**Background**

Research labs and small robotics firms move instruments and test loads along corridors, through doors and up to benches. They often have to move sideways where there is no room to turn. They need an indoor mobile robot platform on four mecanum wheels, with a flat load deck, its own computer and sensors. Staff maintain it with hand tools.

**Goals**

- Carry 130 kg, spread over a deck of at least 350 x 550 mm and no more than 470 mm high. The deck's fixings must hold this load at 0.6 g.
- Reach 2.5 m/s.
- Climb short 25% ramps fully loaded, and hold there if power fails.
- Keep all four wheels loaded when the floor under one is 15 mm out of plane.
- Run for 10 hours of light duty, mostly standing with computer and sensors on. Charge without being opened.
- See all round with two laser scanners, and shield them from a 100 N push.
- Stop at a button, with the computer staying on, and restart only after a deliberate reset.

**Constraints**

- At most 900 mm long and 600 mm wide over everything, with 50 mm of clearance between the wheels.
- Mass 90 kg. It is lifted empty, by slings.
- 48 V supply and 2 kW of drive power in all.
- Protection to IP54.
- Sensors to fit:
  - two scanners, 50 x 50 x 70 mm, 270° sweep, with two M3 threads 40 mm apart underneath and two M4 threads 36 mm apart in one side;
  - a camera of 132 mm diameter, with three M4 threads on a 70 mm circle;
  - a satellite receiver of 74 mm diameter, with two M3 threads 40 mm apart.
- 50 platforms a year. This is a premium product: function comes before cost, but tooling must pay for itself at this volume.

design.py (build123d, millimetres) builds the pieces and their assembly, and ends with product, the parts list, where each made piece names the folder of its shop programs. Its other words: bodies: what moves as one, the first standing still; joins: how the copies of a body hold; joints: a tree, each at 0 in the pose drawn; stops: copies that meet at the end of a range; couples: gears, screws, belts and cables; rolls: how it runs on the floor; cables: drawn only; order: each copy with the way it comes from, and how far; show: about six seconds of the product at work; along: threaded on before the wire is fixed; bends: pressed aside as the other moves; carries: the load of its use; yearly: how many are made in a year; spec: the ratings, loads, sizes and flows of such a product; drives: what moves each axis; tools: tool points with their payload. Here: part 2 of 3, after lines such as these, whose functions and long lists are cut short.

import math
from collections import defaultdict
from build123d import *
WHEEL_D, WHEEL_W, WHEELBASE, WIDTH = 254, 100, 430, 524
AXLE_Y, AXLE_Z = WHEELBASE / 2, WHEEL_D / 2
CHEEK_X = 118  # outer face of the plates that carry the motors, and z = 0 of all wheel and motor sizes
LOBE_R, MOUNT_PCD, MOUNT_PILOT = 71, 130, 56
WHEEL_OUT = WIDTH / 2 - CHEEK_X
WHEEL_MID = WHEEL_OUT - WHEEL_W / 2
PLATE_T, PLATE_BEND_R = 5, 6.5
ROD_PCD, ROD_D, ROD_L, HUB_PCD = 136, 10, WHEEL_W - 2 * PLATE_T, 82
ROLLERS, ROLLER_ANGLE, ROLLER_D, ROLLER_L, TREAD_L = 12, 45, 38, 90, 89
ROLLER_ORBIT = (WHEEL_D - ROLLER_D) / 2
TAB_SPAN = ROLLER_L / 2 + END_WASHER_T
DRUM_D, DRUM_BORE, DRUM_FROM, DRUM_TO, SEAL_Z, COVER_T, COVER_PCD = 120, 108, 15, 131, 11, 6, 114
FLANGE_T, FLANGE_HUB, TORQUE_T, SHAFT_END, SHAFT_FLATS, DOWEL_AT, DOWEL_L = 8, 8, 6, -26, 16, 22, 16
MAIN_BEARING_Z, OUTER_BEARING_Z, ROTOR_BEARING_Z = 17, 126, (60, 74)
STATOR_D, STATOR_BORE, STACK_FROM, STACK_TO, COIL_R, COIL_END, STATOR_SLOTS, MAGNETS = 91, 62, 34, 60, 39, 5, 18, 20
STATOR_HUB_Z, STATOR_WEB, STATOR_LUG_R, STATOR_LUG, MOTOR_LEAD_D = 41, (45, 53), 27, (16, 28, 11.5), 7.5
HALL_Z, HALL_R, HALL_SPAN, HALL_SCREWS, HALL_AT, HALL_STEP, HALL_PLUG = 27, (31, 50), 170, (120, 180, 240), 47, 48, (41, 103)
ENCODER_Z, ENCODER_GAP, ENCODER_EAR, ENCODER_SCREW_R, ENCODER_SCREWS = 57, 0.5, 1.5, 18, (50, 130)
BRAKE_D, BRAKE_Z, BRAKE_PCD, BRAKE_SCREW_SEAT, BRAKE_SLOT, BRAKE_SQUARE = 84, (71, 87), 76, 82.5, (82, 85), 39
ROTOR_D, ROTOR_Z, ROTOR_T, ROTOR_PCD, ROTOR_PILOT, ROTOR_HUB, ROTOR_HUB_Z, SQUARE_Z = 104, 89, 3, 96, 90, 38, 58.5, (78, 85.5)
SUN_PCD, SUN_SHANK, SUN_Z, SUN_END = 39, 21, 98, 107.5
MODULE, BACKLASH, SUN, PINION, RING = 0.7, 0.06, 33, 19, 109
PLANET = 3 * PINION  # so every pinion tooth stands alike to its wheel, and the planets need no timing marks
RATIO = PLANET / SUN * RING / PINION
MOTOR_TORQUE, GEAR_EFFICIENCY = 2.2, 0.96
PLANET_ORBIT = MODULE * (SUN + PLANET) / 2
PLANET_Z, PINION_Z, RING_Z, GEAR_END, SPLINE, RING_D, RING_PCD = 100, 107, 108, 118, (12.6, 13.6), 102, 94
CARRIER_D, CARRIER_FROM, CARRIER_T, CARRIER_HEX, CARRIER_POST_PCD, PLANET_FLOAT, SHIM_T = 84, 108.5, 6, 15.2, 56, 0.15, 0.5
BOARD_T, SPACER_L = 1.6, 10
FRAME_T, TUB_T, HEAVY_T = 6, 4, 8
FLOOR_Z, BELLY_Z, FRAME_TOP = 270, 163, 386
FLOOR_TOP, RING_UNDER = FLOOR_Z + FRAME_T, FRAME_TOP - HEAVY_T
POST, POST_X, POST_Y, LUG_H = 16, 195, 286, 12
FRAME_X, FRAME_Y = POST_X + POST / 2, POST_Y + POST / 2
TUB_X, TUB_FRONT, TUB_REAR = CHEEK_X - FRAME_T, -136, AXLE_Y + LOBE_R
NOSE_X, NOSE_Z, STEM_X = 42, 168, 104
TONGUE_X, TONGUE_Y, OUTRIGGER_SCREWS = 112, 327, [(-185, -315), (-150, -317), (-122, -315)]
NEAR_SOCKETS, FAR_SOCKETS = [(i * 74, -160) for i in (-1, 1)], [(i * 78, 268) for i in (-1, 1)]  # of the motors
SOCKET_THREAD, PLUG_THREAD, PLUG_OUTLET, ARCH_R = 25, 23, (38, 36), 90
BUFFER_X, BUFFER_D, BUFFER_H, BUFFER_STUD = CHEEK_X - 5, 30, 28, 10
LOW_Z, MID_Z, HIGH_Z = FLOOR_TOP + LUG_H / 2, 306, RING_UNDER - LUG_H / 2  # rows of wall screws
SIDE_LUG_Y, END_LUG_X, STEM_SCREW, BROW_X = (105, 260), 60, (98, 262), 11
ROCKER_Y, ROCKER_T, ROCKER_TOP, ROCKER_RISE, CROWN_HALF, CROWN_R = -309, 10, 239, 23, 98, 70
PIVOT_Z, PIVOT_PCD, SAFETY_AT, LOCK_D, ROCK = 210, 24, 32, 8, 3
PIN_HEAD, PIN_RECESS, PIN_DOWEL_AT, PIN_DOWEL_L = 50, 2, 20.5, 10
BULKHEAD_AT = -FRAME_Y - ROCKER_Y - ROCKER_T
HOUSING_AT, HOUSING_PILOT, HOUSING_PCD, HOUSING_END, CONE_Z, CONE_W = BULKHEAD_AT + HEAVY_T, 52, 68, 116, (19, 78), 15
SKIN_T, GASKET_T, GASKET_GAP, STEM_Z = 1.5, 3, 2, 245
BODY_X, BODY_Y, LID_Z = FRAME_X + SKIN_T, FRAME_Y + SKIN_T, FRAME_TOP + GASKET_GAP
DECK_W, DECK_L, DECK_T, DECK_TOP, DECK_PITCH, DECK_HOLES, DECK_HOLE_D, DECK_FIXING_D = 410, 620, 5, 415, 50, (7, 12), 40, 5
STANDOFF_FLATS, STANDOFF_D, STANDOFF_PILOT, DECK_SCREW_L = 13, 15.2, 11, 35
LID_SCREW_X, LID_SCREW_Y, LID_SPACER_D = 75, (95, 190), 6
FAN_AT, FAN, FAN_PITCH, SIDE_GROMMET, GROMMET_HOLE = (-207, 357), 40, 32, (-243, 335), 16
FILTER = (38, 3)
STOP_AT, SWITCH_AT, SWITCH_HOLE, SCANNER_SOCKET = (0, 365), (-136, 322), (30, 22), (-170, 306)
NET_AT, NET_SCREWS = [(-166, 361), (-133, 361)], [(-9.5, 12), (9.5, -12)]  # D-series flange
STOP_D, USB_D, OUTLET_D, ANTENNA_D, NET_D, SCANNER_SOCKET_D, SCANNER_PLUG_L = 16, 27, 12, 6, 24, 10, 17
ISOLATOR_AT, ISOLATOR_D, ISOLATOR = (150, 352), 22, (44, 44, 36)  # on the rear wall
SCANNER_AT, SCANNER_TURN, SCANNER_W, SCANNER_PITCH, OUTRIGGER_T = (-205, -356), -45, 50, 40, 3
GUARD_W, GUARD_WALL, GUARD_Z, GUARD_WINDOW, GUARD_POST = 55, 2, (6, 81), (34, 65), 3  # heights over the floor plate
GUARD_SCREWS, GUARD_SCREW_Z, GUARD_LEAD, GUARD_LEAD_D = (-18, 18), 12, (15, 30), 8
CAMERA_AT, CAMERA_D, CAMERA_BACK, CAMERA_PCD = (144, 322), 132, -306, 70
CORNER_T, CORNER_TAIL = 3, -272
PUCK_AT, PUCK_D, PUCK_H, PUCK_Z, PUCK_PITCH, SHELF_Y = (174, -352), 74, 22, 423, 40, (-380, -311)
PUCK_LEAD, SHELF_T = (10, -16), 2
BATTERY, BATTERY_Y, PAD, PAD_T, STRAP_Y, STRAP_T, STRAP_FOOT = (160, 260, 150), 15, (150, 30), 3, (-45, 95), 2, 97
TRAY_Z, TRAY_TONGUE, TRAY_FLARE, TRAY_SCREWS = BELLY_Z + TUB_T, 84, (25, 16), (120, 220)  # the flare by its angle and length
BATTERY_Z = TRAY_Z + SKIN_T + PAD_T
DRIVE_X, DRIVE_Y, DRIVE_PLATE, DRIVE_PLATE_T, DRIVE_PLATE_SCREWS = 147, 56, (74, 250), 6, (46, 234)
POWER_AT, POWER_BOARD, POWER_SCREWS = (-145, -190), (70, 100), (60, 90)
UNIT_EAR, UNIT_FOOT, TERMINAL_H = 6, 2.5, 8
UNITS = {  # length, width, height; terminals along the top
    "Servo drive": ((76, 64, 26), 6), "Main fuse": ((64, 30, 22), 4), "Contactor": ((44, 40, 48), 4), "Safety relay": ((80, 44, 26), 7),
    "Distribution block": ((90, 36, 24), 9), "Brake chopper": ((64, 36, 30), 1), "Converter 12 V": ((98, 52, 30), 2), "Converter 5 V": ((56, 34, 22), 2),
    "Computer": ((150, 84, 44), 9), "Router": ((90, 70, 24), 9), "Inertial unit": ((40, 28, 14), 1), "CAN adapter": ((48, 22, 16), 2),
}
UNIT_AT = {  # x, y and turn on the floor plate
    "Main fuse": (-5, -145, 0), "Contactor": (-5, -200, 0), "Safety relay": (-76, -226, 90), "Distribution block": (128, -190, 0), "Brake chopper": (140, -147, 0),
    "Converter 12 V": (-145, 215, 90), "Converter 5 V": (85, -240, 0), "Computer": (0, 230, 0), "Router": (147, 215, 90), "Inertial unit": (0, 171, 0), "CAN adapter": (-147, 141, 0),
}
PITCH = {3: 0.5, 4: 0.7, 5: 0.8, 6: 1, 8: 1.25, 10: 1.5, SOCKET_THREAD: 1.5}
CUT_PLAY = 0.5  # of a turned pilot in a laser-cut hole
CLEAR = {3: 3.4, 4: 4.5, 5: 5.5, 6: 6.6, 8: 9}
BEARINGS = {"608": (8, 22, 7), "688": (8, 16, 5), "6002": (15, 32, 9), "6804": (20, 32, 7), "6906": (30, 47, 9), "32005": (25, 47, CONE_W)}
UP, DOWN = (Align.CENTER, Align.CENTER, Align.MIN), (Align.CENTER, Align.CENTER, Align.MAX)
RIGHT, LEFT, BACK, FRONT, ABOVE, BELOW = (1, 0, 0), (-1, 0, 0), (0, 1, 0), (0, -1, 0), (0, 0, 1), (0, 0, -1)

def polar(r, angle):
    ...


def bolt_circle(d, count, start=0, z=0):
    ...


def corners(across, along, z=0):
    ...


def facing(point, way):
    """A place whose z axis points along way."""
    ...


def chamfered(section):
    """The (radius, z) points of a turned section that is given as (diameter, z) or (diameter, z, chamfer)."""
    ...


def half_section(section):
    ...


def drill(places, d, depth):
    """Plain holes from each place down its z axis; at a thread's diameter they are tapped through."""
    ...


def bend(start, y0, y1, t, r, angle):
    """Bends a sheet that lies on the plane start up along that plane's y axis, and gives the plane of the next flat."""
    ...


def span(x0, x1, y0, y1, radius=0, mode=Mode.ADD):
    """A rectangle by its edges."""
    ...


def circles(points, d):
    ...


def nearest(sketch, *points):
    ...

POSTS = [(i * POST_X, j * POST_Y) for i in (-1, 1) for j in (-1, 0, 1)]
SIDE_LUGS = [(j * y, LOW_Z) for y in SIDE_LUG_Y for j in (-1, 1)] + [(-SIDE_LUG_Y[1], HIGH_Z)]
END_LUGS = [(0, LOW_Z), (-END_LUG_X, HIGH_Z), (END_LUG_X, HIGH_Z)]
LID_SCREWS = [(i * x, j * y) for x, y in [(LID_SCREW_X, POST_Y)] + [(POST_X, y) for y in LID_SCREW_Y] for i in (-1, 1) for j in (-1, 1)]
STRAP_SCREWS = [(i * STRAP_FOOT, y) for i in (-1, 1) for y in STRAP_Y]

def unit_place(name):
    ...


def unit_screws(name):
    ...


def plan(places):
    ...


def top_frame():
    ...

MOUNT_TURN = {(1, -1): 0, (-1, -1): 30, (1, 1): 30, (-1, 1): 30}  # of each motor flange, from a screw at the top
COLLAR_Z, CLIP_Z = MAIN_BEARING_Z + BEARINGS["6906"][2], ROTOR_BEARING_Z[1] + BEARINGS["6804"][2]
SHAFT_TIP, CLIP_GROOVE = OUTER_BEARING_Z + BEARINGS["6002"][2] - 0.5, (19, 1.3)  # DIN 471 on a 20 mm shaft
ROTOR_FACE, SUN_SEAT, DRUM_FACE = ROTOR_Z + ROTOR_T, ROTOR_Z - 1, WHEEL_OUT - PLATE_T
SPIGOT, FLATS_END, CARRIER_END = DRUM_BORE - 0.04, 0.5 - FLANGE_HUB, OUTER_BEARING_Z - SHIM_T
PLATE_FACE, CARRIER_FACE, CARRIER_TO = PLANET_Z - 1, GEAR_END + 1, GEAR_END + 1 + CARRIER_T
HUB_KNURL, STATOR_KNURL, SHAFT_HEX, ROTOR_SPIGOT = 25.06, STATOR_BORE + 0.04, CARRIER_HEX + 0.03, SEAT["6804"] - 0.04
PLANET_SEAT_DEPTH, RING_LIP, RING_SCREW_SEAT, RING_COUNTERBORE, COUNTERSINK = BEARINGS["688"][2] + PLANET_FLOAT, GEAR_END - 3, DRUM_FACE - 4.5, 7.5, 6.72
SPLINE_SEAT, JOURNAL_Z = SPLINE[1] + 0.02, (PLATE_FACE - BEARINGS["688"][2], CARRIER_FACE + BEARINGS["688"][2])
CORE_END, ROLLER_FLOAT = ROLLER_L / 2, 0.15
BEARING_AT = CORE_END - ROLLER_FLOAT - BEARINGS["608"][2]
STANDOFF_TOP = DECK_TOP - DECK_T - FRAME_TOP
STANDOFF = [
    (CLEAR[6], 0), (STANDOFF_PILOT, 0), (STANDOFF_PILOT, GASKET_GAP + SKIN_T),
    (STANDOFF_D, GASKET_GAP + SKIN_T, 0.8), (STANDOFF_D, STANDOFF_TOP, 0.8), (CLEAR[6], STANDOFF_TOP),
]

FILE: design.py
def make_lid():
    with BuildPart() as part:
        with BuildSketch():
            RectangleRounded(2 * BODY_X, 2 * BODY_Y, 1)
            circles(POSTS, STANDOFF_PILOT + CUT_PLAY)
            circles(LID_SCREWS, CLEAR[3])
        extrude(amount=SKIN_T)
    return part.part


def make_lid_gasket():
    with BuildPart() as part:
        extrude(top_frame(), GASKET_T)
        drill([Pos(x, y, GASKET_T) for x, y in POSTS], STANDOFF_PILOT, GASKET_T)
        drill([Pos(x, y, GASKET_T) for x, y in LID_SCREWS], LID_SPACER_D, GASKET_T)
    return part.part


def make_standoff():
    """Its pilot stops on the frame, so the deck's load passes the lid and the gasket by. The deck's screw runs through it into the frame."""
    with BuildPart() as part:
        with BuildSketch():
            RegularPolygon(STANDOFF_FLATS / 2, 6, major_radius=False)
        extrude(amount=STANDOFF_TOP)
        revolve(half_section(STANDOFF), Axis.Z, mode=Mode.INTERSECT)
    return part.part


def make_deck():
    with BuildPart() as part:
        with BuildSketch():
            RectangleRounded(DECK_W, DECK_L, 2)
            with GridLocations(DECK_PITCH, DECK_PITCH, *DECK_HOLES):
                Circle(DECK_HOLE_D / 2, mode=Mode.SUBTRACT)
            with GridLocations(DECK_PITCH, DECK_PITCH, DECK_HOLES[0] + 1, DECK_HOLES[1] + 1):
                Circle(DECK_FIXING_D / 2, mode=Mode.SUBTRACT)
            circles(POSTS, CLEAR[6])
        extrude(amount=DECK_T)
    return part.part


# ---------------------------------------------------------------- sensor mounts

SCANNER_PLACE = Pos(*SCANNER_AT, FLOOR_TOP) * Rot(0, 0, SCANNER_TURN)
SCANNER_SEAT = Pos((GUARD_W - SCANNER_W) / 2 - GUARD_WALL, 0, OUTRIGGER_T)  # against the wall of the guard that the side screws clamp
SCANNER_FEET = [(i * SCANNER_PITCH / 2, 0) for i in (-1, 1)]
GUSSET_X = BODY_X + CORNER_T
CORNER_SCREWS = [(-POST_Y, MID_Z), (-POST_Y, HIGH_Z), (-SIDE_LUG_Y[1], HIGH_Z)]


def make_outrigger():
    """Lies on a tongue of the floor plate; its upturned edge carries the guard."""
    def seen(x, y):
        return plan([SCANNER_PLACE.inverse() * Pos(x, y)])[0]

    half, fold = GUARD_W / 2, GUARD_W / 2 - OUTRIGGER_T
    with BuildPart() as part:
        with BuildSketch():
            Polygon(
                (-half, -half), (fold, -half), (fold, fold), (fold - 2, fold), (fold - 2, half), (half + 6, half), seen(-TONGUE_X, -TONGUE_Y - 2),
                seen(-TONGUE_X, -BODY_Y - 1), seen(-FRAME_X + 4, -BODY_Y - 1), (-half, half), align=None,
            )
            circles([seen(x, y) for x, y in OUTRIGGER_SCREWS], CLEAR[5])
            circles(plan(SCANNER_SEAT * Pos(x, y) for x, y in SCANNER_FEET), CLEAR[3])
        extrude(amount=OUTRIGGER_T)
        with BuildSketch(bend(Plane((fold, 0, 0)), -half, fold, OUTRIGGER_T, OUTRIGGER_T, 90)):
            span(0, GUARD_SCREW_Z + 7 - 2 * OUTRIGGER_T, -half, fold)
            circles([(GUARD_SCREW_Z - 2 * OUTRIGGER_T, y) for y in GUARD_SCREWS], CLEAR[4])
        extrude(amount=OUTRIGGER_T)
    return part.part


def make_guard():
    """Square tube; its window leaves the scanner 263 degrees of view. The slot lets it slide down over the lead."""
    with BuildPart() as part:
        with BuildSketch(Plane.XY.offset(GUARD_Z[0])):
            Rectangle(GUARD_W, GUARD_W)
            Rectangle(GUARD_W - 2 * GUARD_WALL, GUARD_W - 2 * GUARD_WALL, mode=Mode.SUBTRACT)
        extrude(amount=GUARD_Z[1] - GUARD_Z[0])
        with Locations((0, -GUARD_POST, GUARD_WINDOW[0])):
            Box(2 * GUARD_W, GUARD_W, GUARD_WINDOW[1] - GUARD_WINDOW[0], align=UP, mode=Mode.SUBTRACT)
        drill([facing((GUARD_W / 2, y, GUARD_SCREW_Z), RIGHT) for y in GUARD_SCREWS], CLEAR[4], GUARD_WALL)
        with BuildSketch(Plane.XZ.offset(-GUARD_W / 2)):
            SlotCenterPoint((GUARD_LEAD[0], 0), GUARD_LEAD, GUARD_LEAD_D)
        extrude(amount=GUARD_WALL, mode=Mode.SUBTRACT)
    return part.part


def camera_screws(y):
    return [facing((CAMERA_AT[0] + x, y, CAMERA_AT[1] + z), BACK) for x, z in plan(bolt_circle(CAMERA_PCD, 3, 90))]


def make_camera_bracket():
    """Wraps the body's corner."""
    with BuildPart() as part:
        with BuildSketch(Plane.XY.offset(FLOOR_Z)) as sketch:
            Polygon((CAMERA_AT[0] - 40, CAMERA_BACK), (GUSSET_X, CAMERA_BACK), (GUSSET_X, CORNER_TAIL), (BODY_X, CORNER_TAIL), (BODY_X, -BODY_Y), (CAMERA_AT[0] - 40, -BODY_Y), align=None)
            fillet(nearest(sketch, (GUSSET_X, CAMERA_BACK)), 3)
        extrude(amount=RING_UNDER - FLOOR_Z)
        with BuildSketch(Plane.XZ.offset(BODY_Y)):
            span(0, CAMERA_AT[0], FLOOR_Z, RING_UNDER)
            circles([CAMERA_AT], CAMERA_D - 30)
        extrude(amount=-CAMERA_BACK - BODY_Y, mode=Mode.SUBTRACT)
        with BuildSketch(Plane.YZ.offset(BODY_X)):
            span(CORNER_TAIL, 8 - SIDE_LUG_Y[1], HIGH_Z - 12, RING_UNDER)  # under the puck's bracket
        extrude(amount=CORNER_T)
        drill([facing((GUSSET_X, y, z), RIGHT) for y, z in CORNER_SCREWS], CLEAR[4], CORNER_T)
        drill(camera_screws(-BODY_Y), CLEAR[4], -CAMERA_BACK - BODY_Y)
        drill(camera_screws(-BODY_Y), 8.5, 4.5)
        drill([facing((CAMERA_AT[0], -BODY_Y, CAMERA_AT[1]), BACK)], GROMMET_HOLE + 6, -CAMERA_BACK - BODY_Y)  # the camera's lead
    return part.part


def make_puck_bracket():
    """A shelf on a gusset, drawn where it sits."""
    fold = PUCK_Z - 2 * SHELF_T
    with BuildPart() as part:
        with BuildSketch(Plane.YZ.offset(GUSSET_X)):
            Polygon(
                (SHELF_Y[0], fold), (SHELF_Y[0], fold - 17), (SHELF_Y[1], HIGH_Z - 15), (8 - SIDE_LUG_Y[1], HIGH_Z - 12), (8 - SIDE_LUG_Y[1], RING_UNDER + 5),
                (-POST_Y, LID_Z + 8), (SHELF_Y[1], fold - 6), (SHELF_Y[1], fold), align=None,
            )
            circles(CORNER_SCREWS[1:], CLEAR[4])
            with Locations((SHELF_Y[1] - 9, HIGH_Z + 8)):
                SlotOverall(19, 5, rotation=50, mode=Mode.SUBTRACT)
        extrude(amount=SHELF_T)
        shelf = bend(Plane((GUSSET_X + SHELF_T, 0, fold), x_dir=ABOVE, z_dir=LEFT), *SHELF_Y, SHELF_T, SHELF_T, 90)
        middle = GUSSET_X - SHELF_T - PUCK_AT[0]
        with BuildSketch(shelf) as sketch:
            span(0, middle + 30, *SHELF_Y)
            fillet(sketch.vertices().group_by(Axis.X)[-1], 20)
            circles([(middle + i * PUCK_PITCH / 2, PUCK_AT[1]) for i in (-1, 1)], CLEAR[3])
            circles([(middle - PUCK_LEAD[0], PUCK_AT[1] + PUCK_LEAD[1])], GROMMET_HOLE)
        extrude(amount=SHELF_T)
    return part.part


# ---------------------------------------------------------------- battery and electrics

STRAP_PAD_T = 8
STRAP_TOP = BATTERY_Z + BATTERY[2] + STRAP_PAD_T - 2.5  # the foam is squeezed by that much


def make_battery_tray():
    """Four tongues rise through the floor plate and flare out over it, so that the battery finds its place by its weight."""
    half_x, half_y, half = BATTERY[0] / 2 + 1 - SKIN_T, BATTERY[1] / 2 + 1 - SKIN_T, TRAY_TONGUE / 2
    rise = FLOOR_TOP - TRAY_Z - 2 * SKIN_T
    with BuildPart() as part:
        with BuildSketch():
            RectangleRounded(2 * half_x, 2 * half_y, 6)
            circles(plan(corners(*TRAY_SCREWS)), CLEAR[4])
        extrude(amount=SKIN_T)
        for way, reach in ((RIGHT, half_x), (LEFT, half_x), (BACK, half_y), (FRONT, half_y)):
            tongue = bend(Plane(Vector(way) * reach, x_dir=way, z_dir=ABOVE), -half, half, SKIN_T, SKIN_T, 90)
            with BuildSketch(tongue):
                span(0, rise, -half, half)
            extrude(amount=SKIN_T)
            with BuildSketch(bend(Plane(tongue.location * Pos(rise, 0, SKIN_T) * Rot(180, 0, 0)), -half, half, SKIN_T, SKIN_T, TRAY_FLARE[0])) as flare:
                span(0, TRAY_FLARE[1], -half, half)
                fillet(flare.vertices().group_by(Axis.X)[-1], 4)
            extrude(amount=SKIN_T)
    return part.part


def make_battery_strap():
    """A hat over the battery; it lies on its back."""
    top, width, leg = BATTERY[0] / 2 - 1, PAD[1] / 2, STRAP_TOP - FLOOR_TOP - 3 * STRAP_T
    with BuildPart() as part:
        Box(2 * top, 2 * width, STRAP_T, align=UP)
        for way in (RIGHT, LEFT):
            side = bend(Plane(Vector(way) * top, x_dir=way, z_dir=ABOVE), -width, width, STRAP_T, STRAP_T, 90)
            with BuildSketch(side):
                span(0, leg, -width, width)
            extrude(amount=STRAP_T)
            hole = STRAP_FOOT - top - 3 * STRAP_T
            with BuildSketch(bend(Plane(side.location * Pos(leg, 0, STRAP_T) * Rot(180, 0, 0)), -width, width, STRAP_T, STRAP_T, 90)):
                span(0, hole + 9, -width, width)
                circles([(hole, 0)], CLEAR[5])
            extrude(amount=STRAP_T)
    return part.part


def make_battery_pad():
    with BuildPart() as part:
        with BuildSketch():
            RectangleRounded(*PAD, 3)
        extrude(amount=PAD_T)
    return part.part


def make_strap_pad():
    with BuildPart() as part:
        with BuildSketch():
            RectangleRounded(*PAD, 3)
        extrude(amount=STRAP_PAD_T)
    return part.part


DRIVE_PLACES = [Pos(0, j * DRIVE_Y, DRIVE_PLATE_T) * Rot(0, 0, 90 * j) for j in (-1, 1)]


def make_drive_plate():
    """Spreads two drives' heat into the floor plate."""
    with BuildPart() as part:
        with BuildSketch():
            RectangleRounded(*DRIVE_PLATE, 4)
            circles(plan(corners(*DRIVE_PLATE_SCREWS)), CLEAR[4])
            circles(plan(drive * p for drive in DRIVE_PLACES for p in unit_screws("Servo drive")), 4)
        extrude(amount=DRIVE_PLATE_T)
    return part.part


def make_power_board():
    with BuildPart() as part:
        with BuildSketch():
            Rectangle(*POWER_BOARD)
            circles(plan(corners(*POWER_SCREWS)), 3.2)
        extrude(amount=BOARD_T)
    return part.part


# ---------------------------------------------------------------- bought parts


def make_turned(section):
    with BuildPart() as part:
        revolve(half_section(section), Axis.Z)
    return part.part


def make_screw(standard, d, length):
    """ISO4762 (cap), ISO7380 (button) or ISO10642 (countersunk)."""
    shank = [(0, -length), (d - 1.2 * PITCH[d], -length), (d, 0.6 * PITCH[d] - length)]
    with BuildPart() as part:
        if standard == "ISO4762":
            head, top, key = {3: 5.5, 4: 7, 5: 8.5, 6: 10}[d], d, {3: 2.5, 4: 3, 5: 4, 6: 5}[d]
            revolve(half_section([*shank, (d, 0), (head, 0), (head, top, 0.1 * d), (0, top)]), Axis.Z)
        elif standard == "ISO7380":
            head, top, key = {3: 5.7, 4: 7.6, 5: 9.5, 6: 10.5}[d], 0.55 * d, {3: 2, 4: 2.5, 5: 3, 6: 4}[d]
            with BuildSketch(Plane.XZ):
                with BuildLine():
                    Polyline((0.24 * head, top), (0, top), *chamfered([*shank, (d, 0), (head, 0), (head, 0.15 * top)]))
                    RadiusArc((0.24 * head, top), (head / 2, 0.15 * top), 0.6 * head)
                make_face()
            revolve(axis=Axis.Z)
        else:
            top, key = 0, 2 * d / 3
            revolve(half_section([*shank, (d, -0.62 * d), (2.24 * d, 0), (0, 0)]), Axis.Z)
        with BuildSketch(Plane.XY.offset(top)):
            RegularPolygon(key / 2, 6, major_radius=False)
        extrude(amount=-0.4 * d, mode=Mode.SUBTRACT)
    return part.part


def make_nut(d, flats, height, collar=0):
    with BuildPart() as part:
        with BuildSketch():
            RegularPolygon(flats / 2, 6, major_radius=False)
        extrude(amount=height)
        if collar:
            Cylinder(0.47 * flats, collar, align=UP)
        Hole(d / 2)
    return part.part


def make_ring(bore, outside, height):
    with BuildPart() as part:
        Cylinder(outside / 2, height, align=UP)
        Hole(bore / 2)
    return part.part


def make_race(bearing, inner):
    bore, outside, width = BEARINGS[bearing]
    split = bore + 0.32 * (outside - bore)
    if inner:
        return make_turned([(bore, 0, 0.3), (split, 0), (split, width), (bore, width, 0.3)])
    return make_turned([(split + 0.5, 0), (outside, 0, 0.3), (outside, width, 0.3), (split + 0.5, width)])


def make_lip_seal(shaft, outside, width):
    return make_turned([(shaft + 2, 0), (outside, 0, 0.3), (outside, width, 0.3), (outside - 3, width), (outside - 3, 1.5), (shaft + 3, 1.5), (shaft + 3, width - 1), (shaft - 0.3, width - 1.5)])


def make_circlip():
    with BuildPart() as part:
        with BuildSketch():
            Circle(11.8)
            Circle(CLIP_GROOVE[0] / 2, mode=Mode.SUBTRACT)
            span(0, 13, -1, 1, mode=Mode.SUBTRACT)
        extrude(amount=1.2)
    return part.part


def make_stator():
    """Wound lamination stack with a thermistor. Its insulator carries the terminal block, and three bosses for the Hall board."""
    middle, stack, bosses = (STACK_FROM + STACK_TO) / 2, STACK_TO - STACK_FROM, [Pos(*polar(COIL_R, a), HALL_Z) for a in HALL_SCREWS]
    with BuildPart() as part:
        with Locations((0, 0, middle)):
            Cylinder(STATOR_D / 2, stack)
            with PolarLocations(STATOR_D / 2, STATOR_SLOTS, 180 / STATOR_SLOTS):
                Box(4, 2.5, stack, mode=Mode.SUBTRACT)
            with PolarLocations(COIL_R, STATOR_SLOTS):
                Box(8, 10, stack + 2 * COIL_END)
        Hole(STATOR_BORE / 2)
        with Locations((STATOR_LUG_R + STATOR_LUG[0] / 2, 0, STACK_FROM - COIL_END)):
            Box(*STATOR_LUG, align=UP)
        with Locations((COIL_R, 0, STACK_FROM - COIL_END)):
            Box(8, 16, 6.5, align=DOWN)
        with Locations(*bosses):
            Cylinder(3.5, STACK_FROM - HALL_Z, align=UP)
        drill([p * Rot(180, 0, 0) for p in bosses], 3, STACK_FROM - HALL_Z)
    return part.part


def make_magnet_ring():
    """Steel ring with bonded magnets; they overhang the stack toward the Hall latches."""
    start, lip = STACK_FROM - COIL_END, ROTOR_Z - 5
    with BuildPart() as part:
        revolve(half_section([(98, start), (ROTOR_D, start), (ROTOR_D, ROTOR_Z), (ROTOR_PILOT, ROTOR_Z), (ROTOR_PILOT, lip), (98, lip)]), Axis.Z)
        with Locations((0, 0, start)):
            with PolarLocations(STATOR_D / 2 + 2.5, MAGNETS):
                Box(3.5, 12, STACK_TO - start, align=UP)
        drill(bolt_circle(ROTOR_PCD, 4, 45, ROTOR_Z), 3, ROTOR_Z - lip)
    return part.part


def make_brake():
    """Coil body, springs, armature and pressure plate; without current the springs pinch the disc."""
    (back, front), (low, high) = BRAKE_Z, BRAKE_SLOT
    with BuildPart() as part:
        revolve(half_section([(48, back, 0.3), (BRAKE_D, back, 0.3), (BRAKE_D, front, 0.3), (58, front, 0.5), (58, high), (68.5, high), (68.5, low), (48, low)]), Axis.Z)
        drill(bolt_circle(BRAKE_PCD, 3, 90, front), CLEAR[3], front - back)
        drill(bolt_circle(BRAKE_PCD, 3, 90, front), 6, front - BRAKE_SCREW_SEAT)
    return part.part


def make_brake_disc():
    """Drawn released."""
    with BuildPart() as part:
        with BuildSketch(Plane.XY.offset(BRAKE_SLOT[0] + 0.1)):
            Circle(33.5)
            RectangleRounded(BRAKE_SQUARE + 0.1, BRAKE_SQUARE + 0.1, 6, mode=Mode.SUBTRACT)
        extrude(amount=BRAKE_SLOT[1] - BRAKE_SLOT[0] - 0.2)
    return part.part


def make_encoder_head():
    with BuildPart() as part:
        for half_angle, height in ((52, ENCODER_EAR), (25, ENCODER_Z - ENCODER_GAP - STATOR_WEB[1])):
            with BuildSketch(Plane.XY.offset(STATOR_WEB[1])):
                Circle(23.5)
                Circle(13, mode=Mode.SUBTRACT)
                Polygon((0, 0), *[polar(40, 90 + k * half_angle) for k in (-1, 0, 1)], align=None, mode=Mode.INTERSECT)
            extrude(amount=height)
        drill([Pos(*polar(ENCODER_SCREW_R, a), ENCODER_Z) for a in ENCODER_SCREWS], 3.2, ENCODER_Z - STATOR_WEB[1])
    return part.part


def make_encoder_ring():
    """Its spigot centres it in the rotor's bearing seat."""
    end = ROTOR_BEARING_Z[0] - 0.2
    return make_turned([(25, ENCODER_Z), (ROTOR_HUB, ENCODER_Z), (ROTOR_HUB, ROTOR_HUB_Z), (ROTOR_SPIGOT, ROTOR_HUB_Z), (ROTOR_SPIGOT, end, 0.3), (25, end)])


def make_eye_bolt():
    """DIN 580 M8."""
    with BuildPart() as part:
        revolve(half_section([(0, -13), (8, -13, 0.7), (8, 0), (20, 0), (20, 2), (14, 7), (0, 7)]), Axis.Z)
        with Locations(Pos(0, 0, 18.5) * Rot(90, 0, 0)):
            Torus(14, 4)
    return part.part


def make_motor_socket():
    """M23 socket with a lead and plug for the drive; it screws into an M25 x 1.5 hole."""
    with BuildPart() as part:
        revolve(half_section([(0, -8), (SOCKET_THREAD, -8, 0.8), (SOCKET_THREAD, 0), (PLUG_THREAD, 0), (PLUG_THREAD, 15, 0.5), (20, 15), (20, 5), (0, 5)]), Axis.Z)
        with BuildSketch():
            RegularPolygon(13.5, 6, major_radius=False)
        extrude(amount=4)
    return part.part


def make_motor_plug():
    """Keyed M23 elbow plug with a coupling nut; its lead leaves along x."""
    reach, height = PLUG_OUTLET
    with BuildPart() as part:
        revolve(half_section([(PLUG_THREAD, 6), (27, 6, 0.5), (27, 22, 0.5), (24, 22), (24, height + 12, 4), (0, height + 12), (0, 15), (PLUG_THREAD, 15)]), Axis.Z)
        with Locations(Pos(0, 0, height) * Rot(0, 90, 0)):
            add(make_turned([(0, 0), (21, 0), (21, reach - 12, 0.5), (18, reach - 12), (18, reach, 2), (0, reach)]))
    return part.part


def make_grommet(bore):
    """Slit down one side, so that it goes round a lead whose plug is already through the wall; the slit is drawn shut."""
    neck, back = GROMMET_HOLE, -SKIN_T - 2
    return make_turned([(bore, back), (neck + 3, back, 1), (neck + 3, -SKIN_T), (neck, -SKIN_T), (neck, 0), (neck + 3, 0), (neck + 3, 2.5, 1.5), (bore, 2.5)])


def terminal_x(name, k):
    (length, _, _), count = UNITS[name]
    return (k + 0.5) * length / count - length / 2


def make_unit(name):
    """A boxed electrical unit with two fixing ears and a row of keyed sockets on top."""
    (length, width, height), count = UNITS[name]
    with BuildPart() as part:
        with BuildSketch():
            RectangleRounded(length, width, 2)
        extrude(amount=height)
        Box(length + 4 * UNIT_EAR, min(width - 6, 30), UNIT_FOOT, align=UP)
        drill(unit_screws(name), CLEAR[4], UNIT_FOOT)
        with Locations(*[(terminal_x(name, k), 0, height) for k in range(count)]):
            Box(min(length / count - 2, 14), min(width - 6, 20), TERMINAL_H, align=UP)
    return part.part


BATTERY_SOCKET = (-40, 15 - BATTERY[1] / 2, BATTERY[2])


def make_battery():
    """With a carrying handle over its middle, and one keyed two-pole socket."""
    with BuildPart() as part:
        with BuildSketch():
            RectangleRounded(*BATTERY[:2], 6)
        extrude(amount=BATTERY[2])
        chamfer(part.edges().group_by(Axis.Z)[0], 2)
        with BuildSketch(Plane.XZ):
            span(-62, 62, BATTERY[2] - 20, BATTERY[2] + 36, 12)
            span(-54, 54, BATTERY[2] - 20, BATTERY[2] + 28, 6, Mode.SUBTRACT)
        extrude(amount=10, both=True)
        with Locations(BATTERY_SOCKET):
            Box(36, 16, TERMINAL_H, align=UP)
    return part.part


def make_isolator():
    """Stands behind the wall, with its threaded neck through it."""
    with BuildPart() as part:
        with BuildSketch(Plane.XY.offset(-SKIN_T)):
            RectangleRounded(*ISOLATOR[:2], 4)
        extrude(amount=-ISOLATOR[2])
        revolve(half_section([(0, -SKIN_T), (ISOLATOR_D, -SKIN_T), (ISOLATOR_D, 6, 0.5), (0, 6)]), Axis.Z)
    return part.part


def make_isolator_knob():
    with BuildPart() as part:
        revolve(half_section([(0, 6), (20, 6), (20, 20, 1), (0, 20)]), Axis.Z)
        with Locations(*[(i * 8, 0, 9) for i in (-1, 1)]):
            Box(10, 20, 11, align=UP, mode=Mode.SUBTRACT)
    return part.part


def make_fan():
    with BuildPart() as part:
        with BuildSketch():
            RectangleRounded(FAN, FAN, 3)
            Circle(FAN / 2 - 1.5, mode=Mode.SUBTRACT)
            Circle(9)
            with PolarLocations(13.5, 7):
                Rectangle(13, 2.5, rotation=25)
            circles(plan(corners(FAN_PITCH, FAN_PITCH)), CLEAR[3])
        extrude(amount=10)
    return part.part


def make_fan_grille():
    with BuildPart() as part:
        with BuildSketch():
            RectangleRounded(FAN + 1, FAN + 1, 3)
            Circle(18, mode=Mode.SUBTRACT)
            for r in (13, 7):
                Circle(r)
                Circle(r - 1.8, mode=Mode.SUBTRACT)
            Circle(2.5)
            with PolarLocations(10, 8):
                Rectangle(18, 1.5)
            circles(plan(corners(FAN_PITCH, FAN_PITCH)), CLEAR[3])
        extrude(amount=6)
        drill(corners(FAN_PITCH, FAN_PITCH, 6), 6.2, 3.5)
        Cylinder(FILTER[0] / 2, 0.7 * FILTER[1], align=UP, mode=Mode.SUBTRACT)
    return part.part


def panel_barrel(d, depth):
    """The threaded body of a fitting, behind the panel's face."""
    Cylinder(d / 2, depth, align=DOWN)


def make_stop_body():
    with BuildPart() as part:
        with BuildSketch():
            RectangleRounded(25, 25, 2)
        extrude(amount=11)
        panel_barrel(STOP_D, 35)
        drill([Pos(0, 0, 11)], 12, 10)
    return part.part


def make_stop_head():
    with BuildPart() as part:
        revolve(half_section([(0, 5), (11.8, 5), (11.8, 15), (25, 15), (27.5, 19), (27.5, 33), (0, 33)]), Axis.Z)
        fillet(part.edges().group_by(Axis.Z)[-1], 3)
        revolve(half_section([(0, 32.2), (7, 32.2), (9, 33), (0, 33)]), Axis.Z, mode=Mode.SUBTRACT)
    return part.part


def make_button():
    with BuildPart() as part:
        with BuildSketch():
            RectangleRounded(18, 18, 1.5)
        extrude(amount=7)
        Cylinder(7, 10, align=UP)
        panel_barrel(STOP_D, 28)
    return part.part


def make_usb_port():
    with BuildPart() as part:
        revolve(half_section([(0, 0), (35, 0), (35, 4, 1), (33, 4), (33, 11, 1), (29, 11), (29, 10), (26, 10), (26, 11), (23, 11), (23, 2), (0, 2)]), Axis.Z)
        Box(14.5, 7, 10, align=UP)
        with Locations((0, 0, 10)):
            Box(12.5, 5.1, 8, align=DOWN, mode=Mode.SUBTRACT)  # USB type A
        with Locations((19, -2, 0)):
            Cylinder(3, 4, align=UP)
        panel_barrel(USB_D, 24)
    return part.part


def make_outlet(poles):
    """Sunk contacts and a key. The three sockets differ in their number of poles, so each takes only its own plug."""
    with BuildPart() as part:
        revolve(half_section([(0, -16), (OUTLET_D, -16), (OUTLET_D, 0), (15, 0), (15, 2.5, 0.5), (12, 2.5), (12, 8, 0.5), (9, 8), (9, 1), (0, 1)]), Axis.Z)
        drill(bolt_circle(5, poles, 270 + 180 / poles, 1), 1.5, 6)
        with Locations((0, -4.5, 1)):
            Box(1.5, 1.6, 6, align=UP)
    return part.part


def make_scanner_socket():
    """Keyed M8 socket."""
    return make_turned([(0, -12), (SCANNER_SOCKET_D, -12), (SCANNER_SOCKET_D, 0), (12, 0), (12, 1.5, 0.3), (8, 1.5), (8, 7, 0.3), (0, 7)])


def make_scanner_plug():
    return make_turned([(8, 2), (10, 2, 0.3), (10, 9, 0.3), (9, 9), (7, SCANNER_PLUG_L), (0, SCANNER_PLUG_L), (0, 7), (8, 7)])


def make_usb_seal():
    """Sits tight in the groove of the socket's rim, for a cap or a sealed plug to press on."""
    return make_turned([(26, 10), (29, 10), (29, 11.4, 0.4), (26, 11.4, 0.4)])


def make_net_socket():
    with BuildPart() as part:
        with BuildSketch():
            RectangleRounded(26, 31, 3.5)
            circles(NET_SCREWS, 3.2)
        extrude(amount=2)
        panel_barrel(NET_D - 0.4, 26)
        drill([Pos(0, 0, 2)], 20, 10)
        with Locations((0, 0, -8)):
            Box(12, 9, 12, align=DOWN, mode=Mode.SUBTRACT)  # RJ45
    return part.part


def make_net_plate():
    with BuildPart() as part:
        with BuildSketch():
            RectangleRounded(26, 31, 3.5)
            circles([(0, 0)], NET_D + 0.2)
            circles(NET_SCREWS, 3)
        extrude(amount=3)
    return part.part


def make_net_cap():
    with BuildPart() as part:
        revolve(half_section([(0, 2), (17, 2), (17, -3), (21, -3, 0.8), (21, 2), (23, 2), (23, 5, 1), (0, 5)]), Axis.Z)
        with Locations((0, -13, 3)):
            Box(6, 6, 2, align=UP)
    return part.part


def make_switch_body():
    w, h = SWITCH_HOLE
    with BuildPart() as part:
        Box(w + 3, h + 3, 2, align=UP)
        Box(w, h, 24, align=DOWN)
        with BuildSketch(Plane.XZ):
            Polygon((-w / 2 - 0.6, -SKIN_T), (-w / 2, -9), (w / 2, -9), (w / 2 + 0.6, -SKIN_T), align=None)
        extrude(amount=5, both=True)
        with Locations((0, 0, 2)):
            Box(11, 17, 5, align=DOWN, mode=Mode.SUBTRACT)
    return part.part


def make_switch_rocker():
    with BuildPart() as part:
        with BuildSketch(Plane.YZ):
            Polygon((-8.3, -3), (8.3, -3), (8.3, 3), (0, 3.5), (-8.3, 7), align=None)
        extrude(amount=5.3, both=True)
    return part.part


def make_antenna():
    reach = 32
    with BuildPart() as part:
        revolve(half_section([(0, -12), (ANTENNA_D, -12), (ANTENNA_D, 0), (12, 0), (12, 12, 0.5), (10.5, 12), (10.5, reach), (0, reach)]), Axis.Z)
        with Locations(Pos(0, 0, reach) * Rot(-90, 0, 0)):
            add(make_turned([(0, -8), (13, -8, 1), (13, 55), (11.5, 80), (7, 112), (5.2, 166, 1.5), (0, 166)]))
    return part.part


def make_scanner_base():
    with BuildPart() as part:
        with BuildSketch():
            RectangleRounded(SCANNER_W, SCANNER_W, 3)
        extrude(amount=37)
        chamfer(part.edges().group_by(Axis.Z)[0], 0.6)
        drill([facing((SCANNER_W / 2, y, GUARD_SCREW_Z - OUTRIGGER_T), RIGHT) for y in GUARD_SCREWS], 4, 7)
        drill([Pos(x, y) * Rot(180, 0, 0) for x, y in SCANNER_FEET], 3, 7)
    return part.part


def make_scanner_head():
    with BuildPart() as part:
        with BuildSketch(Plane.XY.offset(37)):
            RectangleRounded(SCANNER_W, SCANNER_W, 3)
        extrude(amount=3)
        revolve(half_section([(0, 40), (46, 40), (42, 70, 2), (0, 70)]), Axis.Z)
    return part.part

def make_camera():
    r = CAMERA_D / 2
    with BuildPart() as part:
        with BuildSketch(Plane.XZ):
            with BuildLine():
                Polyline((29, 27), (0, 27), (0, 0), (r, 0), (r, 8))
                rim = TangentArc((r, 8), (r - 4, 22), tangent=(0, 1))
                shoulder = TangentArc(rim @ 1, (r - 8, 25), tangent=rim % 1)
                Line(shoulder @ 1, (29, 27))
            make_face()
        revolve(axis=Axis.Z)
        with BuildSketch():  # seam of the service cover, and the slit of the status lamp
            Circle(r - 9.5)
            Circle(r - 10.5, mode=Mode.SUBTRACT)
            span(-r, 29, -r, r, mode=Mode.SUBTRACT)
            for j in (-1, 1):
                span(29, 30, j * 47.5, j * r)
            with Locations(polar(r - 12.5, 45)):
                SlotOverall(11, 1.5, rotation=-45)
        extrude(amount=27, mode=Mode.SUBTRACT)
        revolve(half_section([(0, 0), (CAMERA_D - 2, 0), (CAMERA_D - 2, 12), (CAMERA_D - 9, 21), (CAMERA_D - 17, 24), (0, 24)]), Axis.Z)
        drill([p * Rot(180, 0, 0) for p in bolt_circle(CAMERA_PCD, 3, 90)], 4, 9)
    return part.part


def make_camera_dome():
    with BuildPart() as part:
        with BuildSketch(Plane.XZ):
            with BuildLine():
                Polyline((0, 48), (0, 27), (29, 27), (28, 29), (23, 30))
                TangentArc((0, 48), (23, 30), tangent=(1, 0))
            make_face()
        revolve(axis=Axis.Z)
        drill([Pos(*polar(26, 90 * k + 6 * j), 30) for k in range(4) for j in range(-2, 3)], 1.2, 1.5)  # vents in the bezel
    return part.part


def make_puck():
    with BuildPart() as part:
        Cylinder(PUCK_D / 2, PUCK_H, align=UP)
        fillet(part.edges().group_by(Axis.Z)[-1], 3)
        fillet(part.edges().group_by(Axis.Z)[0], 1.5)
        drill([Pos(i * PUCK_PITCH / 2, 0) * Rot(180, 0, 0) for i in (-1, 1)], 3, 7)
    return part.part


# ---------------------------------------------------------------- where each copy sits, and how it gets there

PLACES, PLACE_OF, BODIES = defaultdict(list), {}, defaultdict(list, frame=[])
JOINS, JOINTS, COUPLES, DRIVES, STOPS, BENDS, TYRES, CABLES, ORDER = ([] for _ in range(9))
FLIP = Rot(180, 0, 0)


def put(piece, place, body="frame"):
    """Places one more copy of a piece, and gives its name."""
    PLACES[piece].append(place)
    copy = f"{piece}-{len(PLACES[piece])}"
    PLACE_OF[copy] = place
    BODIES[body].append(copy)
    return copy


def copies(piece, shape):
    return [place * shape for place in PLACES[piece]]


def point(place, x=0, y=0, z=0):
    return [round(v, 4) for v in (place * Pos(x, y, z)).position]


def heading(place, x=0, y=0, z=1):
    return [round(v, 6) for v in (place * Pos(x, y, z)).position - place.position]


def fit(names, way=None, travel=None):
    """A step of the order: one copy, or a list of them, comes from that way."""
    step = {"put": [names] if isinstance(names, str) else list(names)}
    return {**step, "from": list(way), "travel": travel} if way else step


def drive_in(piece, places, body="frame", travel=25):
    """A step for screws, nuts or washers that all come down their own z axis."""
    return fit([put(piece, place, body) for place in places], heading(places[0]), travel)


def aside(name, *steps):
    """Builds a group on the bench, and gives the name that it is put in by."""
    ORDER.append({"group": name, "steps": list(steps)})
    return "@" + name


def join(kind, first, *others):
    JOINS.extend([first, other, kind] for other in others)


def hinge(name, on, place, **more):
    JOINTS.append({"name": name, "type": "hinge", "on": on, "moves": name, "at": point(place), "axis": heading(place), **more})


def bearing(name, place, shaft, housing):
    """Both rings of a bearing; shaft and housing are each a body and the copy that holds the ring tight, or None where the ring slides."""
    rings = [put(f"{name} inner ring", place, shaft[0]), put(f"{name} outer ring", place, housing[0])]
    for ring, (_, seat) in zip(rings, (shaft, housing)):
        if seat:
            join("press", ring, seat)  # on a shaft a j6 push fit, drawn at its nominal size
    return rings


def across(x):
    """For plates that are drawn in the robot's y and z."""
    return Location(Plane.YZ.offset(x))


def upright(y):
    """For plates that are drawn in the robot's x and z; they grow toward the panel."""
    return Location(Plane.XZ.offset(-y))


ENDS = [Rot(0, 0, 0), Rot(0, 0, 180)]
PANEL, REAR = (end * upright(-BODY_Y) for end in ENDS)
PIVOT = Location(Plane((0, ROCKER_Y + ROCKER_T, PIVOT_Z), x_dir=LEFT, z_dir=BACK))
CORNERS = {"near right": (1, -1), "near left": (-1, -1), "far right": (1, 1), "far left": (-1, 1)}
WHEEL_TURN = {-1: -38, 1: -40}


def on_side(side, y, z, out=0):
    return Location(Plane((side * (BODY_X + out), y, z), x_dir=(0, side, 0), z_dir=(side, 0, 0)))


def lay_frame():
    """Welded in a jig: the tub with closed seams, posts and lugs on their inner faces only. Then tapped and powder coated."""
    floor = put("Floor plate", Pos(0, 0, FLOOR_Z))
    sides = [put("Tub side", across(x)) for x in (TUB_X, -CHEEK_X)]
    walls = [put("Tub wall", upright(y)) for y in (TUB_FRONT + TUB_T, TUB_REAR)]
    belly = put("Tub floor", Pos(0, 0, BELLY_Z))
    cheeks = [put("Nose cheek", across(x)) for x in (NOSE_X, -NOSE_X - FRAME_T)]
    bulkhead = put("Bulkhead", upright(HEAVY_T - FRAME_Y))
    posts = [put("Post", Pos(x, y, FLOOR_TOP)) for x, y in POSTS]
    top = put("Top frame", Pos(0, 0, RING_UNDER))
    lugs = defaultdict(list)
    for side, end in zip((1, -1), ENDS):
        for y, z in SIDE_LUGS:
            lugs[z].append(put("Wall lug", Pos(side * POST_X, y, z)))
        for x, z in END_LUGS:
            lugs[z].append(put("Wall lug", end * Pos(x, -POST_Y, z) * Rot(0, 0, 90)))
    join("weld", floor, *sides, *walls, *cheeks, bulkhead, *posts, *lugs[LOW_Z])
    join("weld", belly, *sides, *walls)
    join("weld", top, *posts, *lugs[HIGH_Z])
    for plate in (bulkhead, walls[0]):
        join("weld", plate, *cheeks)
    for wall in walls:
        join("weld", wall, *sides)
    rim = aside("top frame", fit(top), fit(lugs[HIGH_Z], BELOW, 30))
    ORDER.extend([
        fit(floor), fit(sides, BELOW, 30), fit(walls, BELOW, 120), fit(belly, BELOW, 120), fit(cheeks, BELOW, 120), fit(bulkhead, FRONT, 40),
        fit(lugs[LOW_Z], ABOVE, 30), fit(posts, ABOVE, 30), fit(rim, ABOVE, 30),
    ])


def lay_rocker():
    housing, pin = put("Pivot housing", PIVOT), put("Pivot pin", PIVOT, "rocker")
    cones = [bearing("Pivot bearing", PIVOT * Pos(0, 0, z), ("rocker", pin), ("frame", housing)) for z in CONE_Z]
    seal = put("Pivot seal", PIVOT * Pos(0, 0, BULKHEAD_AT + 2))
    plug = put("Pivot plug", PIVOT * Pos(0, 0, HOUSING_END - 7))
    join("press", housing, seal, plug)  # rubber cases are 0.2 oversize; all seals are drawn at their nominal size
    cap, dowel = PIVOT * Pos(0, 0, CONE_Z[1] + CONE_W), put("Pivot dowel", PIVOT * Pos(PIN_DOWEL_AT, 0, -PIN_RECESS - 4), "rocker")
    join("press", pin, dowel)
    pivot = aside(
        "pivot", fit(housing), fit(cones[0], FRONT, 40), fit(seal, FRONT, 20), fit(pin, FRONT, 120), fit(cones[1], BACK, 50),
        drive_in("Pivot cap", [cap], "rocker", 40), drive_in("Lock nut M10", [cap * Pos(0, 0, 5)], "rocker", 30), fit(plug, BACK, 20), fit(dowel, FRONT, 15),
    )
    beam = put("Rocker", PIVOT * Pos(0, -PIVOT_Z, -ROCKER_T), "rocker")
    cheeks = [put("Rocker cheek right", across(CHEEK_X - ROCKER_T), "rocker"), put("Rocker cheek left", across(-CHEEK_X), "rocker")]
    join("weld", beam, *cheeks)  # on a mandrel through both motor seats: a fillet inside, a bevel seam dressed flush outside
    face = PIVOT * Pos(0, 0, -ROCKER_T) * FLIP
    rocker = aside(
        "rocker", fit(beam), fit(cheeks, BACK, 30), fit(put("Safety pin", PIVOT * Pos(0, SAFETY_AT), "rocker"), BACK, 20),
        drive_in("Black screw M5x16", [face * Pos(0, -SAFETY_AT)], "rocker"), *mount_motor("near right"), *mount_motor("near left"),
    )
    buffers = [put("Buffer", Pos(i * BUFFER_X, -AXLE_Y, FLOOR_Z)) for i in (-1, 1)]
    ORDER.extend([
        {"put": [pivot], "path": [[0, 22, 0], [0, 0, -100]]},
        drive_in("Dome screw M6x16", [PIVOT * p * FLIP for p in bolt_circle(HOUSING_PCD, 4, 45, BULKHEAD_AT)]),
        fit(buffers, BELOW, 20), fit(rocker, FRONT, 200),
        drive_in("Small washer M6", [face * p for p in bolt_circle(PIVOT_PCD, 6)], "rocker"),
        drive_in("Cap screw M6x20", [face * p for p in bolt_circle(PIVOT_PCD, 6, 0, 1.6)], "rocker"),
    ])
    hinge("rocker", "frame", PIVOT, range=[-ROCK, ROCK], holds_by="load")
    STOPS.extend({"joint": "rocker", "at": at, "between": [cheek, buffer]} for at, cheek, buffer in zip((ROCK, -ROCK), cheeks[::-1], buffers))
    BENDS.extend([buffer, cheek] for cheek, buffer in zip(cheeks[::-1], buffers))  # a buffer touches at half the travel


def lay_gears(corner, base, fixed, turn, shaft, sun):
    """The planets' cage. The ring is meshed with the pinions on the bench; that times all three planets, and the sun then slides into their wheels."""
    wheel, out, inward = f"{corner} wheel", heading(base), heading(base, z=-1)
    carrier, ring = put("Carrier", base, fixed), put("Ring gear", base * Rot(0, 0, turn), wheel)
    posts = [put("Carrier post", base * p, fixed) for p in bolt_circle(CARRIER_POST_PCD, 3, 60)]
    join("press", carrier, shaft, *posts)
    clusters, outboard = [], []
    for k in range(3):
        planet, seat = f"{corner} planet {k + 1}", base * Rot(0, 0, 120 * k) * Pos(PLANET_ORBIT, 0)
        turned = seat * Rot(0, 0, (turn - 120 * k) * RING / PINION)
        pinion, planet_wheel = put("Planet pinion", turned, planet), put("Planet wheel", turned, planet)
        join("press", pinion, planet_wheel)
        races = [bearing("Planet bearing", seat * Pos(0, 0, z), (planet, pinion), (fixed, None)) for z in (JOURNAL_Z[0], CARRIER_FACE)]
        clusters.append(fit(aside(planet, fit(pinion), fit(planet_wheel, inward, 20), fit(races[0], inward, 10)), out, 20))
        outboard.append(fit(races[1], out, 10))
        hinge(planet, fixed, seat * Pos(0, 0, PINION_Z))
        COUPLES.append({"follows": planet, "drive": wheel, "ratio": RING / PINION, "between": [pinion, ring]})
        if k == 0:
            COUPLES.append({"follows": f"{corner} rotor", "drive": planet, "ratio": -PLANET / SUN, "between": [sun, planet_wheel]})
    spider = aside(f"{corner} carrier", fit(carrier), fit(posts, inward, 20))
    return aside(
        f"{corner} gears", fit(put("Carrier plate", base, fixed)), *clusters, fit(ring, out, 25), *outboard, fit(spider, out, 35),
        drive_in("Countersunk screw M3x10", [base * p * FLIP for p in bolt_circle(CARRIER_POST_PCD, 3, 60, PLATE_FACE - CARRIER_T)], fixed),
    )


def lay_motor(corner, base, fixed, turn):
    """Builds one hub motor on its shaft. base is the shaft's place, turn the wheel's angle from it."""
    wheel, rotor = f"{corner} wheel", f"{corner} rotor"
    out, inward = heading(base), heading(base, z=-1)
    hub, spin = base * Rot(0, 0, turn), base * Rot(0, 0, -turn * RATIO)
    hinge(wheel, fixed, base * Pos(0, 0, WHEEL_MID))
    hinge(rotor, fixed, base * Pos(0, 0, ROTOR_Z))

    shaft, stator_hub, stator = (put(piece, base, fixed) for piece in ("Motor shaft", "Stator hub", "Stator"))
    join("press", stator_hub, shaft, stator)
    board = base * Pos(0, 0, HALL_Z - BOARD_T)
    winding = aside(
        f"{corner} stator", fit(stator_hub), fit(stator, inward, 40),
        fit(put("Hall board", board, fixed), inward, 20), drive_in("Dome screw M3x8", [board * Pos(*polar(COIL_R, a)) * FLIP for a in HALL_SCREWS], fixed),
        drive_in("Encoder head", [base], fixed),
        drive_in("Dome screw M3x8", [base * Pos(*polar(ENCODER_SCREW_R, a), STATOR_WEB[1] + ENCODER_EAR) for a in ENCODER_SCREWS], fixed),
        fit([put("Brake", base, fixed), put("Brake disc", spin, rotor)], out, 20),
        drive_in("Cap screw M3x16", [base * p for p in bolt_circle(BRAKE_PCD, 3, 90, BRAKE_SCREW_SEAT)], fixed),
    )

    disc, magnets, track = (put(piece, spin, rotor) for piece in ("Rotor disc", "Magnet ring", "Encoder ring"))
    join("glue", disc, track)
    races = [bearing("Rotor bearing", base * Pos(0, 0, z), (fixed, shaft), (rotor, disc)) for z in ROTOR_BEARING_Z]
    cup = aside(
        f"{corner} rotor", fit(disc), fit(races[0], inward, 20), fit(races[1], out, 25), fit(track, inward, 10), fit(magnets, inward, 40),
        drive_in("Dome screw M3x8", [spin * p for p in bolt_circle(ROTOR_PCD, 4, 45, ROTOR_FACE)], rotor),
    )
    clip = put("Circlip", base * Pos(0, 0, CLIP_Z), fixed)
    join("snap", clip, shaft)
    sun_flange, sun = put("Sun flange", spin, rotor), put("Sun gear", spin, rotor)
    join("press", sun_flange, sun)
    sun_set = aside(f"{corner} sun", fit(sun_flange), fit(sun, out, 20))
    gears = lay_gears(corner, base, fixed, turn, shaft, sun)

    # The gears run in grease, which the rotor's closed disc keeps from the brake, and both covers are bedded in flange sealant; neither is drawn
    inner, outer, seal = put("Inner cover", hub, wheel), put("Outer cover", hub, wheel), put("Shaft seal", hub * Pos(0, 0, SEAL_Z), wheel)
    join("press", inner, seal)
    inner_set = aside(
        f"{corner} inner cover", fit(inner), fit(bearing("Main bearing", base * Pos(0, 0, MAIN_BEARING_Z), (fixed, shaft), (wheel, inner)), out, 25), fit(seal, inward, 15),
    )
    outer_set = aside(f"{corner} outer cover", fit(outer), fit(bearing("Outer bearing", base * Pos(0, 0, OUTER_BEARING_Z), (fixed, shaft), (wheel, outer)), inward, 30))
    flange, dowel = put("Motor flange", base, fixed), put("Dowel", base * Pos(DOWEL_AT, 0, -FLANGE_HUB - TORQUE_T), fixed)
    bung = put("Cable seal", base * Pos(0, 0, SHAFT_END), fixed)
    join("press", flange, dowel)
    join("press", shaft, bung)
    washer = base * Pos(0, 0, -FLANGE_HUB - TORQUE_T)
    DRIVES.append({"joint": wheel, "by": [stator, magnets], "rated": round(MOTOR_TORQUE * RATIO * GEAR_EFFICIENCY, 1), "peak": 40, "speed": 226 * 6, "brake": True})
    return aside(
        f"{corner} motor", fit(shaft), fit(winding, out, 120), fit(cup, out, 120), fit(clip, out, 70), fit(sun_set, out, 70),
        drive_in("Countersunk screw M3x10", [spin * p for p in bolt_circle(SUN_PCD, 4, 45, ROTOR_FACE)], rotor), fit(gears, out, 60),
        drive_in("Shim", [base * Pos(0, 0, CARRIER_END)], fixed),  # chosen to leave the drum 0.05 of end float
        fit(inner_set, inward, 70), fit(put("Drum", hub, wheel), out, 130),
        drive_in("Dome screw M3x10", [hub * p * FLIP for p in bolt_circle(COVER_PCD, 6, 30, SEAL_Z)], wheel), fit(outer_set, out, 45),
        drive_in("Dome screw M3x12", [hub * p for p in bolt_circle(COVER_PCD, 6, 30, DRUM_TO + COVER_T)], wheel),
        drive_in("Cap screw M4x25", [hub * p for p in bolt_circle(RING_PCD, 6, 30, RING_SCREW_SEAT)], wheel, 35),
        fit(flange, inward, 45), fit(dowel, inward, 20), fit(put("Torque washer", washer, fixed), inward, 25),
        drive_in("Shaft nut", [washer * FLIP], fixed), fit(bung, inward, 15),  # the nut at 150 N m
    )


def lay_wheel(corner, hub, hand):
    """hand is 1 for a right-hand wheel and -1 for a left-hand one."""
    wheel, kind = f"{corner} wheel", "right" if hand > 0 else "left"
    out, inside = heading(hub), WHEEL_OUT - WHEEL_W
    steps = [
        fit(put(f"Inner plate {kind}", hub * Pos(0, 0, inside), wheel)),
        drive_in("Wheel rod", [hub * p for p in bolt_circle(ROD_PCD, ROLLERS, 0, inside + PLATE_T)], wheel),
        drive_in("Cap screw M4x12", [hub * p * FLIP for p in bolt_circle(ROD_PCD, ROLLERS, 0, inside)], wheel),
        fit(put(f"Outer plate {kind}", hub * Pos(0, 0, WHEEL_OUT) * FLIP, wheel), out, 40),
        drive_in("Cap screw M4x12", [hub * p for p in bolt_circle(ROD_PCD, ROLLERS, 0, WHEEL_OUT)], wheel),  # left slack until the rollers have set the tabs' gap
    ]
    treads = []
    for k in range(ROLLERS):
        roller = f"{corner} roller {k + 1}"
        middle = hub * Rot(0, 0, 360 * k / ROLLERS) * Pos(ROLLER_ORBIT, 0, WHEEL_MID) * Rot(-hand * ROLLER_ANGLE, 0, 0)
        ends = (middle, middle * FLIP)
        core, tread, axle = put("Roller core", middle, roller), put("Roller tread", middle, roller), put("Roller axle", middle, wheel)
        join("overmould", tread, core)
        races = [bearing("Roller bearing", end * Pos(0, 0, BEARING_AT), (wheel, None), (roller, core)) for end in ends]
        built = aside(
            roller, fit(core), fit(tread, heading(middle), 100), fit(races[1], heading(ends[1]), 15), fit(axle, heading(middle), 100), fit(races[0], heading(middle), 15),
            *[drive_in("End washer", [end * Pos(0, 0, CORE_END)], wheel, 10) for end in ends],
        )
        steps += [fit(built, heading(middle, 1, 0, 0), 45), *[drive_in("Cap screw M4x16", [end * Pos(0, 0, TAB_SPAN + PLATE_T)], wheel, 20) for end in ends]]
        hinge(roller, wheel, middle)
        treads.append(tread)
    TYRES.append([wheel, *treads])
    return aside(wheel, *steps)


def motor_place(corner):
    side, end = CORNERS[corner]
    return Location(Plane((side * CHEEK_X, end * AXLE_Y, AXLE_Z), x_dir=ABOVE, z_dir=(side, 0, 0))) * Rot(0, 0, MOUNT_TURN[side, end])


def socket_place(corner):
    """Under the floor plate or the tub, pointing down; x is the way that the plug's lead leaves."""
    side, end = CORNERS[corner]
    if end < 0:
        return Location(Plane((*NEAR_SOCKETS[side > 0], FLOOR_Z), x_dir=FRONT, z_dir=BELOW))
    return Location(Plane((*FAR_SOCKETS[side > 0], BELLY_Z), x_dir=(-side, 0, 0), z_dir=BELOW))


def carrier_of(corner):
    return "rocker" if CORNERS[corner][1] < 0 else "frame"


def wheel_turn(corner):
    return WHEEL_TURN[CORNERS[corner][1]] - MOUNT_TURN[CORNERS[corner]]


def mount_motor(corner):
    """The steps that bolt a motor on: through the rocker's cheeks, or into the closed tub's sides."""
    base, fixed = motor_place(corner), carrier_of(corner)
    motor, seats = fit(lay_motor(corner, base, fixed, wheel_turn(corner)), heading(base), 60), [base * p for p in bolt_circle(MOUNT_PCD, 6, 0, FLANGE_T)]
    if fixed == "frame":
        return [motor, drive_in("Cap screw M4x16", seats)]
    return [motor, drive_in("Cap screw M4x25", [p * Pos(0, 0, -FLANGE_T - ROCKER_T) * FLIP for p in seats], fixed, 30), drive_in("Lock nut M4", seats, fixed, 15)]


def mount_wheel(corner):
    side, end = CORNERS[corner]
    hub = motor_place(corner) * Rot(0, 0, wheel_turn(corner))
    return [fit(lay_wheel(corner, hub, -side * end), heading(hub), 120), drive_in("Cap screw M4x12", [hub * p for p in bolt_circle(HUB_PCD, 6, 0, WHEEL_OUT)], f"{corner} wheel")]


def lay_running_gear():
    lay_rocker()
    ORDER.extend(mount_motor("far right") + mount_motor("far left"))
    ORDER.append(drive_in("Motor plug", [socket_place(corner) for corner in CORNERS], travel=15))
    for corner in CORNERS:
        ORDER.extend(mount_wheel(corner))


DRIVE_OF = {corner: Pos(side * DRIVE_X, 0, FLOOR_TOP) * DRIVE_PLACES[end > 0] for corner, (side, end) in CORNERS.items()}
BATTERY_PLACE, POWER_PLACE = Pos(0, BATTERY_Y, BATTERY_Z), Pos(*POWER_AT, FLOOR_TOP + SPACER_L)


def lay_electrics():
    plates = [Pos(i * DRIVE_X, 0, FLOOR_TOP) for i in (-1, 1)]
    tray, posts = Pos(0, BATTERY_Y, TRAY_Z), [Pos(*POWER_AT, FLOOR_TOP) * p for p in corners(*POWER_SCREWS)]
    straps = []
    for k, y in enumerate(STRAP_Y, 1):
        strap, pad = put("Battery strap", Pos(0, y, STRAP_TOP + STRAP_T) * FLIP), put("Strap pad", Pos(0, y, BATTERY_Z + BATTERY[2]))
        join("glue", strap, pad)  # the pads are self-adhesive
        straps.append(aside(f"strap {k}", fit(strap), fit(pad, BELOW, 70)))
    pads = [put("Battery pad", Pos(0, y, BATTERY_Z - PAD_T)) for y in STRAP_Y]
    join("glue", "Battery tray-1", *pads)
    ORDER.extend([
        drive_in("Motor socket", [socket_place(corner) for corner in CORNERS]),
        drive_in("Drive plate", plates, travel=130),
        drive_in("Cap screw M4x12", [plate * p for plate in plates for p in corners(*DRIVE_PLATE_SCREWS, DRIVE_PLATE_T)]),
        drive_in("Servo drive", list(DRIVE_OF.values()), travel=130),
        drive_in("Dome screw M4x8", [drive * p for drive in DRIVE_OF.values() for p in unit_screws("Servo drive")]),
        fit([put(name, unit_place(name)) for name in UNIT_AT], ABOVE, 130),
        drive_in("Dome screw M4x8", [unit_place(name) * p for name in UNIT_AT for p in unit_screws(name)]),
        drive_in("Board spacer", posts), drive_in("Power board", [POWER_PLACE], travel=130),
        drive_in("Cap screw M3x16", [p * Pos(0, 0, SPACER_L + BOARD_T) for p in posts]),
        drive_in("Battery tray", [tray], travel=240),
        drive_in("Dome screw M4x6", [tray * p for p in corners(*TRAY_SCREWS, SKIN_T)]),
        fit(pads, ABOVE, 240), drive_in("Battery", [BATTERY_PLACE], travel=240), *[fit(strap, ABOVE, 130) for strap in straps],
        drive_in("Dome screw M5x8", [Pos(x, y, FLOOR_TOP + STRAP_T) for x, y in STRAP_SCREWS]),
    ])


SHUT_CAP = PANEL * Pos(*NET_AT[1]) * Rot(0, 0, 55)
OPEN_CAP = PANEL * Pos(NET_AT[0][0] - 2, NET_AT[0][1] + 6, 18) * Rot(-75, 0, 0) * Rot(0, 12, 70)


def bed(wall, way):
    """Seals a wall to the frame on the side that faces that way. The walls stay on; all service is through the lid."""
    reach = POST_X if way[0] else POST_Y
    bearers = [copy for copy, place in PLACE_OF.items() if copy.startswith(("Post-", "Wall lug-")) and math.isclose(place.position.dot(Vector(way)), reach)]
    join("glue", wall, "Floor plate-1", "Top frame-1", *bearers)  # soft sealant, with a bead round ears and tongues; the screws carry the wall
    return wall
